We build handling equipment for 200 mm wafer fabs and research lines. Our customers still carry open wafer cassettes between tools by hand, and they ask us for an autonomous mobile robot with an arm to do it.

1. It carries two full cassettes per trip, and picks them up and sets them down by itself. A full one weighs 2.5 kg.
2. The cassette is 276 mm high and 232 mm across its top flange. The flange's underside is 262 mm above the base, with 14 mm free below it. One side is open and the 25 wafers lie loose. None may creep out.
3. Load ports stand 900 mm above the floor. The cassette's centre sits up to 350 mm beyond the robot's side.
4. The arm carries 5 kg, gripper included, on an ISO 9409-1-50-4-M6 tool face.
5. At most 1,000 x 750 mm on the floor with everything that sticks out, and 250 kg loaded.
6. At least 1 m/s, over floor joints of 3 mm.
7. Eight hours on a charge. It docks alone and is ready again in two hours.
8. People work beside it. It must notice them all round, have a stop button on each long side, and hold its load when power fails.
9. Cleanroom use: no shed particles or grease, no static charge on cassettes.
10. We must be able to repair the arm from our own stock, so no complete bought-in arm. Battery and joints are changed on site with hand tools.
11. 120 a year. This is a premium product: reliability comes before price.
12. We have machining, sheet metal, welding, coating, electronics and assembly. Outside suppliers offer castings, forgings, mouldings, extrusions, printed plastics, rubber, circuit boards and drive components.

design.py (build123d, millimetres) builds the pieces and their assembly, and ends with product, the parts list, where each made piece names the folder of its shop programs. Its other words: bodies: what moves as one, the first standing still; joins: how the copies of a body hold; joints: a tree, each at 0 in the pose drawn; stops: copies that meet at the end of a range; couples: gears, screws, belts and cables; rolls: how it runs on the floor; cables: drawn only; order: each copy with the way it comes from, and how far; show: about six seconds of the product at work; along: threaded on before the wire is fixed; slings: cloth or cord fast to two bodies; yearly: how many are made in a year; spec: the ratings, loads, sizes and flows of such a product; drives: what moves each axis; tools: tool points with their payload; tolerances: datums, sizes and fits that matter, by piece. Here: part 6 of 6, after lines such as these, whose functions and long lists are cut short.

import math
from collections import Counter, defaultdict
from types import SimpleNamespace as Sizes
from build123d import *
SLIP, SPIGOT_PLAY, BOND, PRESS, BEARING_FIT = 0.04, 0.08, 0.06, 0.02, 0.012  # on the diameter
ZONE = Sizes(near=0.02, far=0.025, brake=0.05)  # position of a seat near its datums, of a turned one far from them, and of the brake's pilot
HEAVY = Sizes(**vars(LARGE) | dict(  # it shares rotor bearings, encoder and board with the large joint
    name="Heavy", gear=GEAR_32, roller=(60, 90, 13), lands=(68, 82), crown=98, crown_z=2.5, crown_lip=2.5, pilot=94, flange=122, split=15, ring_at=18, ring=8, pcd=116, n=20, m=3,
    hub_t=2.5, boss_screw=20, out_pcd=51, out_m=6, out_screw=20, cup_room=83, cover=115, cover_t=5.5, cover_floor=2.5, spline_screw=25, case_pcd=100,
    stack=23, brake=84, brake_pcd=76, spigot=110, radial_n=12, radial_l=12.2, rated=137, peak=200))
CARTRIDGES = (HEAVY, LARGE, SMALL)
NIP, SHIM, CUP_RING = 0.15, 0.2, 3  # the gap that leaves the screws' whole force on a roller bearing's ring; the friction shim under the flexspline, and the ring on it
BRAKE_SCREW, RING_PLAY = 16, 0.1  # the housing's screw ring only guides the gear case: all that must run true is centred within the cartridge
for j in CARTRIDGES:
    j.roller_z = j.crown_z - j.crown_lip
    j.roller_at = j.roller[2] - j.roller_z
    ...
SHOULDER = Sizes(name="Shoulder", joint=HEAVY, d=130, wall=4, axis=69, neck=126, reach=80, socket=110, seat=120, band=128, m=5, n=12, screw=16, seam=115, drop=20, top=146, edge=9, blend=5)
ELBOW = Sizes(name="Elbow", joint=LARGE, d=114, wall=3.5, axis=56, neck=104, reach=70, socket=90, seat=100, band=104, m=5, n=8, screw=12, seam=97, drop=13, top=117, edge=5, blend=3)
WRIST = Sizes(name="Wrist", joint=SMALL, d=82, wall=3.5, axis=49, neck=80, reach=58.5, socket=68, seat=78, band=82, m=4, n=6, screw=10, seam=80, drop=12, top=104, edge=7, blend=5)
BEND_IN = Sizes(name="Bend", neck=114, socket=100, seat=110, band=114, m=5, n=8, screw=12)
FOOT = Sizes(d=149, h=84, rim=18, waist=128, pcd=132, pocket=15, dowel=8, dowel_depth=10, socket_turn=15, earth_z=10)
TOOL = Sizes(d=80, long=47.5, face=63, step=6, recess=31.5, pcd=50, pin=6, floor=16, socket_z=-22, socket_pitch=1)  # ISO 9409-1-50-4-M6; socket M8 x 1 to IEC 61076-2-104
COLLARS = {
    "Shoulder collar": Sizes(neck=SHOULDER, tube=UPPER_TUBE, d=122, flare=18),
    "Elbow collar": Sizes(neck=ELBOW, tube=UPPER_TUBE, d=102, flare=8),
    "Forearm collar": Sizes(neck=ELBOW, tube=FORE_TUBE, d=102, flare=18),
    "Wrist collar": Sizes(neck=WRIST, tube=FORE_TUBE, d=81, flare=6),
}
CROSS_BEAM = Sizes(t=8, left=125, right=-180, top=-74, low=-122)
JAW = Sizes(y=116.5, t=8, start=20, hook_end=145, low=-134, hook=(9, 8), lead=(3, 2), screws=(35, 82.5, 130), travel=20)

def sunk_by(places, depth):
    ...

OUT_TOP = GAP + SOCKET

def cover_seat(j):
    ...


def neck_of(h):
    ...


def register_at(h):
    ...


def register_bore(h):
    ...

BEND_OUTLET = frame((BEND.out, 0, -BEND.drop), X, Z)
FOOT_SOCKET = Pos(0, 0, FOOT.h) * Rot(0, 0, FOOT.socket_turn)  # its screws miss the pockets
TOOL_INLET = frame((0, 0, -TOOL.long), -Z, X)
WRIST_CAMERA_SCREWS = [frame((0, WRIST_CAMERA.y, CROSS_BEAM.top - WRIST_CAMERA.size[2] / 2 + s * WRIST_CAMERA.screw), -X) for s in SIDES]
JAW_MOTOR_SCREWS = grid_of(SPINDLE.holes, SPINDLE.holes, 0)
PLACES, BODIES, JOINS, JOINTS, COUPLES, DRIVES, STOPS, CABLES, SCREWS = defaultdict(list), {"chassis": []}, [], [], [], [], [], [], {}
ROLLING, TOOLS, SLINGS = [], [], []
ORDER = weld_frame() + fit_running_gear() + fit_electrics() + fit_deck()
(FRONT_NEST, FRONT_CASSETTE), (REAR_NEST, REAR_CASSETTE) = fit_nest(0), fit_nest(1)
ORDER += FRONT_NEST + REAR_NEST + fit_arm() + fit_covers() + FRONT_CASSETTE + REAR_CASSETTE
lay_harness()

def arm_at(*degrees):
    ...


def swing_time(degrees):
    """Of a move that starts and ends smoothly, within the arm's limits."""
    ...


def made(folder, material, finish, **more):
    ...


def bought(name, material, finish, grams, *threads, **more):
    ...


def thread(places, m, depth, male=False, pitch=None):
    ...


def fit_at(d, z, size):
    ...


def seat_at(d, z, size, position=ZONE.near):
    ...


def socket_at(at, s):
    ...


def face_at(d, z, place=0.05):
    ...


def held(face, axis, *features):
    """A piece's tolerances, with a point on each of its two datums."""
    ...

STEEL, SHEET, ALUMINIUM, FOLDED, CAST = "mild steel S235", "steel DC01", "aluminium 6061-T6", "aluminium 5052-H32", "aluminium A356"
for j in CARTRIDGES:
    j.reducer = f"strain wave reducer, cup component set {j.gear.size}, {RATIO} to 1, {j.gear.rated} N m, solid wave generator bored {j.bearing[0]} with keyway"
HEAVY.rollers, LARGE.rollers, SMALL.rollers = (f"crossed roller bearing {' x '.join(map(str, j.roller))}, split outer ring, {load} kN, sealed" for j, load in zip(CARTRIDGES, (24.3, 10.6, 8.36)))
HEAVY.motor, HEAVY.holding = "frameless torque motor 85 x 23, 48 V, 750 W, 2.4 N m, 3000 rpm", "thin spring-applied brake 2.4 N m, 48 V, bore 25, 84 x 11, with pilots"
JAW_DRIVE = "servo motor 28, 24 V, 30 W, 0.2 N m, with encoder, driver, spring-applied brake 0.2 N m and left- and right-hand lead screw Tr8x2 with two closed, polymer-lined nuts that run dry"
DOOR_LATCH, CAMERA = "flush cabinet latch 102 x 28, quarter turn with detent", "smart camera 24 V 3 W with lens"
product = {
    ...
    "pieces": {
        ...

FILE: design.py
        "Jaw motor": bought(JAW_DRIVE, "steel", "dark grey paint", 310, thread(JAW_MOTOR_SCREWS, 2.5, 9)),
        "Lead screw": bought(JAW_DRIVE, "stainless steel", "stainless steel", 80),
        "Jaw nut": bought(JAW_DRIVE, "aluminium with bearing polymer", "dark grey anodised", 13),
        "Left drive hood": made("left_drive_hood", "PA12", "#eeeeee paint"),
        "Right drive hood": made("right_drive_hood", "PA12", "#eeeeee paint"),
        "Upper gripper lid": made("upper_gripper_lid", FOLDED, "#eeeeee paint"),
        "Lower gripper lid": made("lower_gripper_lid", FOLDED, "#eeeeee paint"),
        "Lid grommet": bought("split cable grommet for an 8 mm hole, 3 long", "rubber EPDM", "grey rubber", 0.4),
        "Finger stud, thread lock": {"bought": "ROD M5x20"},
        "Steady finger": made("steady_finger", "aluminium 7075-T6", "#eeeeee paint"),
        "Finger tip": made("finger_tip", "PA12", "white plastic"),
        "Wrist camera": bought(CAMERA, "aluminium", "#d4d4d4 paint", 110, thread(sunk_by(WRIST_CAMERA_SCREWS, CROSS_BEAM.t), 3, 6)),
        "Wrist camera lens": bought(CAMERA, "aluminium and glass", "#77787a paint", 45),
        **{name: {"bought": f"{standard} M{m}x{long}", "finish": "blackened steel" if m >= {"ISO4762": 3, "ISO7380": 5}.get(standard, 12) else "stainless steel"} for name, (standard, m, long) in SCREWS.items()},
    },
    "bodies": BODIES,
    "joins": JOINS,
    "joints": JOINTS,
    "stops": STOPS,
    "slings": SLINGS,
    "couples": COUPLES,
    "drives": DRIVES,
    "tools": TOOLS,
    "rolls": {"along": [0, -1, 0], "wheels": ROLLING},
    # Rails:
    #   48 V, 60 A: the main fuse stands on the battery's plus pole; then isolator (both poles), two contactors in series, fuse block (10 mm2). Minus returns through the block's bar and the isolator.
    #     15 A way, 1.5 mm2: the arm controller, which holds the arm's draw to 12 A. Two 20 A ways, 2.5 mm2: one wheel servo drive each (12 A; 36 A peak in the motors).
    #     Behind the isolator and ahead of the contactors: a 10 A way for the converter, a 2 A way for the brakes' release, which the safety controller switches, and both charging ways.
    #   24 V, 10 A: converter, then the branch fuses; it stays on through every stop. 4 A: safety controller with scanners, range sensors, safety encoders and contactors.
    #     4 A, by way of the safety controller's terminals: the logic of arm controller, drive boards, encoders and wheel drives. 4 A: computer with radio, cameras, sensors, lights and display. 1 A: fan.
    #   24 V, 2 A: the tool supply in the tool flange, on the arm's bus; jaw motor with its brake, and wrist camera. Without it the jaws' brake closes and holds the cassette.
    #   Charging, 30 A in 6 mm2: rear contact block, two-pole relay, 40 A way. The dock's pilot contact feeds the relay's coil, so the pads are dead off the dock and a flat battery charges too;
    #     the relay's mirror contact goes to the safety controller and bars driving. A hand charger plugs into the charge inlet (15 A way, 1.5 mm2). With the isolator off, neither reaches the battery.
    #   The battery reports charge, cell temperature and warnings to the computer by CAN, which sends the robot to its dock in time.
    #   No mains on board. Bare screw seats bond covers and deck to the frame. A cassette's charge leaves by the dissipative guides, the nest and its green lead,
    #     or by the dissipative hooks and pads and the arm; the frame's goes by the earth cores of the wheel motors' cables and the conductive tyres to the floor.
    # Wheel motors with their brakes and commutation encoders: one hybrid cable each from their servo drives, which share the braking resistor.
    #   Each motor's safety encoder has a yellow cable of its own to the safety controller, which switches the scanners' fields by speed and direction, and holds the robot to 0.3 m/s while the docking fields are on.
    # Arm: 48 V, the logic's 24 V, the release line, two torque-off lines and CAN run from the arm controller up the pedestal, then from drive board to drive board through the lined cable tubes.
    #   They are loose PTFE wires of 0.33 mm2 (five for each side of the 48 V, from the elbow on three, and six more) that bear a turn each way, which the encoders count with the power off too;
    #   the contacts go into their plugs after threading, each bundle is tied to the cable anchor, and the caps go on last. Each bundle is drawn as one round cable
    #   Each board drives its motor (orange) and brake (red) and reads the encoder (grey); the last one feeds the tool supply and passes CAN to the tool socket.
    #   Base, shoulder and elbow: 16 and 9 A rated, 18 and 14 A peak, a PTFE core of 1.3 mm2 for each phase. Wrists: 2.1 A rated, 3.4 A peak, 0.25 mm2.
    #   Torque off, 48 V, two channels from the arm controller's tested outputs: A alone feeds the gate drivers and brake coils, B alone the buffers in the PWM lines; no joint's controller can bridge either.
    # Scanners (253 degrees each through their slots) and side range sensors go to the safety controller. The wheels slow down on a ramp and hold their place, watched by the safety encoders (safe stop 2);
    #   the arm slows down on its ramp, and after 0.5 s both torque-off lines drop and its brakes close (safe stop 1).
    # Stop buttons, bumpers and side edges: all drives brake on their ramp, the brakes close, and then both contactors drop (safe stop 1); only the reset button starts it again.
    #   With the mode switch on manual, the release button opens the wheels' brakes, or the chosen joint's, while it is held and the contactors are open; the service socket feeds it if the battery is flat.
    # Nest sensors, side cameras, status lights, display, speaker and radio go to the computer.
    "cables": CABLES,
    "order": ORDER,
    "show": [
        {"move": {"roll": 300}, "seconds": 1.1},
        {"move": {**arm_at(70, -12, -6, 5, -70, 30), "left jaw": JAW.travel}, "seconds": swing_time(70)},
        {"move": arm_at(132.7, 3.8, -25, -14.1, -155.6, 3.8), "seconds": swing_time(132.7 - 70)},
        {"move": arm_at(133.5, 12.2, -30.9, -28.4, -154.8, 3.9), "seconds": 0.4, "steady": True},
        {"move": arm_at(134.2, 21.1, -34.7, -41, -154.2, 4.1), "seconds": 0.5, "steady": True},
        {"move": {"left jaw": 3}, "seconds": 0.6},
        {"move": arm_at(134.2, 20.7, -34.5, -40.4, -154.1, 4.1), "seconds": 0.2},
        {"move": {"left jaw": 1.4}, "seconds": 0.2},
        {"move": {**arm_at(133.8, 16.1, -32.8, -34.1, -154.5, 4), "front cassette": 25}, "seconds": 0.5, "steady": True},
        {"move": {**arm_at(133.5, 11.9, -30.8, -28, -154.8, 3.9), "front cassette": 50}, "seconds": 0.5, "steady": True},
    ],
    "tolerances": {
        **{f"{j.name} bearing housing": held([j.lands[1] / 2 + 1, 0, j.roller_z], [j.roller[1] / 2 + 0.01, 0, j.roller_z - 3],
                                             seat_at(j.roller[1] + 0.02, j.roller_z - 3, "H6"), seat_at(j.pilot, 1 - j.split, "H6"), face_at(j.flange - 2, NIP - j.split, 0.02)) for j in CARTRIDGES},
        **{f"{j.name} gear case": held([j.lands[1] / 2 + 1, 0, -j.roller_at], [(j.pilot - PRESS) / 2, 0, -j.roller_at - 1], fit_at(j.pilot - PRESS, -j.roller_at - 1, "h6"),
                                       seat_at(j.gear.od - PRESS, 2 - j.spline_at, "h6", ZONE.far if j is HEAVY else ZONE.near), face_at(j.flange - 2, -j.split, 0.02), face_at(j.cup_room + 1, -j.spline_at, 0.02)) for j in CARTRIDGES},
        **{f"{j.name} output hub": held([j.lands[0] / 2 - 1, 0, -j.roller_at], [(j.roller[0] + BEARING_FIT) / 2, 0, -2], seat_at(j.roller[0] + BEARING_FIT, -2, "h6"), seat_at(j.tube_seat + BOND, -2, "H7"),
                                        *[seat_at(j.gear.bore - PRESS, -j.hub_at - 1, "h6")] * (j.gear.bore > j.tube_seat),
                                        face_at(j.tube_seat + 2, j.hub_z, 0.02), face_at(j.gear.boss - 1, -j.hub_at, 0.02)) for j in CARTRIDGES},
        **{f"{j.name} gear cover": held([j.gear.pitch_d / 2 + 2, 0, -j.cover_at], [j.gear.od / 2, 0, -j.spline_at], fit_at(j.gear.od, -j.spline_at, "H6"), seat_at(cover_seat(j), -j.front_at - 2, "H6"),
                                        seat_at(j.stator - PRESS, -j.case_at - 0.4, "h6")) for j in CARTRIDGES},
        **{f"{j.name} motor case": held([j.stator / 2 + 2, 0, -j.case_at], [j.stator / 2, 0, -j.stack_at], seat_at(j.bearing[1], -j.rear_at - 2, "H7", ZONE.far), fit_at(j.stator, -j.stack_at, "H7"),
                                        seat_at(j.boss - PRESS, -j.brake_at - 0.3, "h6", ZONE.brake), face_at(j.boss + 4, -j.brake_at)) for j in CARTRIDGES},
        **{f"{j.name} rotor shaft": held([0, (j.bearing[0] + j.shoulder) / 4, -j.front_at - j.bearing[2]], [(j.bearing[0] + BEARING_FIT) / 2, 0, -j.front_at - 2],
                                         *[seat_at(j.bearing[0] + BEARING_FIT, -depth - 2, "h6", ZONE.far) for depth in (j.front_at, j.rear_at)], fit_at(j.rotor - BOND, -j.stack_at - j.stack / 2, "h7"),
                                         fit_at(j.tube_bearing[1] - BEARING_FIT, 2 - j.shaft_end, "H6"), face_at((j.bearing[0] + j.shoulder) / 2, -j.rear_at)) for j in CARTRIDGES},
        **{f"{j.name} output flange": held([j.lands[0] / 2 - 1, 0, j.roller_z], [(j.roller[0] + SLIP) / 2, 0, j.roller_z + 1], fit_at(j.roller[0] + SLIP, j.roller_z + 1, "H7"),
                                           fit_at(j.spigot - SPIGOT_PLAY, OUT_TOP - 2, "h7"), face_at(j.tube[1] + 3, j.hub_z + NIP, 0.02)) for j in CARTRIDGES},
        **{f"{h.name} housing": held([h.joint.flange / 2 - 1, 0, -h.joint.ring_at], [(h.joint.gear.od + RING_PLAY) / 2, 0, -h.joint.ring_at - 4], fit_at(h.joint.gear.od + RING_PLAY, -h.joint.ring_at - 4, "H8"),
                                     socket_at(neck_of(h), h), fit_at(-register_bore(h), -register_at(h) - 2, "H9")) for h in (SHOULDER, ELBOW, WRIST)},
        **{name: held([c.neck.socket / 2 + 2, 0, 0], [(c.neck.socket - SPIGOT_PLAY) / 2, 0, -2], fit_at(c.neck.socket - SPIGOT_PLAY, -2, "h7")) for name, c in COLLARS.items()},
        "Foot": held([FOOT.d / 2 - 2, 0, 0], socket_at(FOOT_SOCKET, SHOULDER)["at"], socket_at(FOOT_SOCKET, SHOULDER), face_at(SHOULDER.socket + 4, FOOT.h)),
        "Elbow bend": held([-BEND_IN.socket / 2 - 2, 0, 0], socket_at(Pos(), BEND_IN)["at"], socket_at(Pos(), BEND_IN), socket_at(BEND_OUTLET, ELBOW)),
        "Tool flange": held([-TOOL.face / 2 + 2, 0, 0], [TOOL.recess / 2, 0, -3], fit_at(TOOL.recess, -3, "H7"), fit_at(TOOL.face, -3, "h8"), socket_at(TOOL_INLET, WRIST),
                            fit_at(TOOL.pcd + TOOL.pin, -3, "H7")),
        "Gripper hanger": held([0, 0, -40], [1, (TOOL.recess - SLIP) / 2, 0], {"at": [1, (TOOL.recess - SLIP) / 2, 0], "size": "h7"}),
        "together": [["Deck", "Pedestal"]],
    },
    "spec": {"grams": 225000, "volts": 48, "watts": 250, "run_hours": 8},  # the mass is an estimate: 220 kg and two full cassettes
}
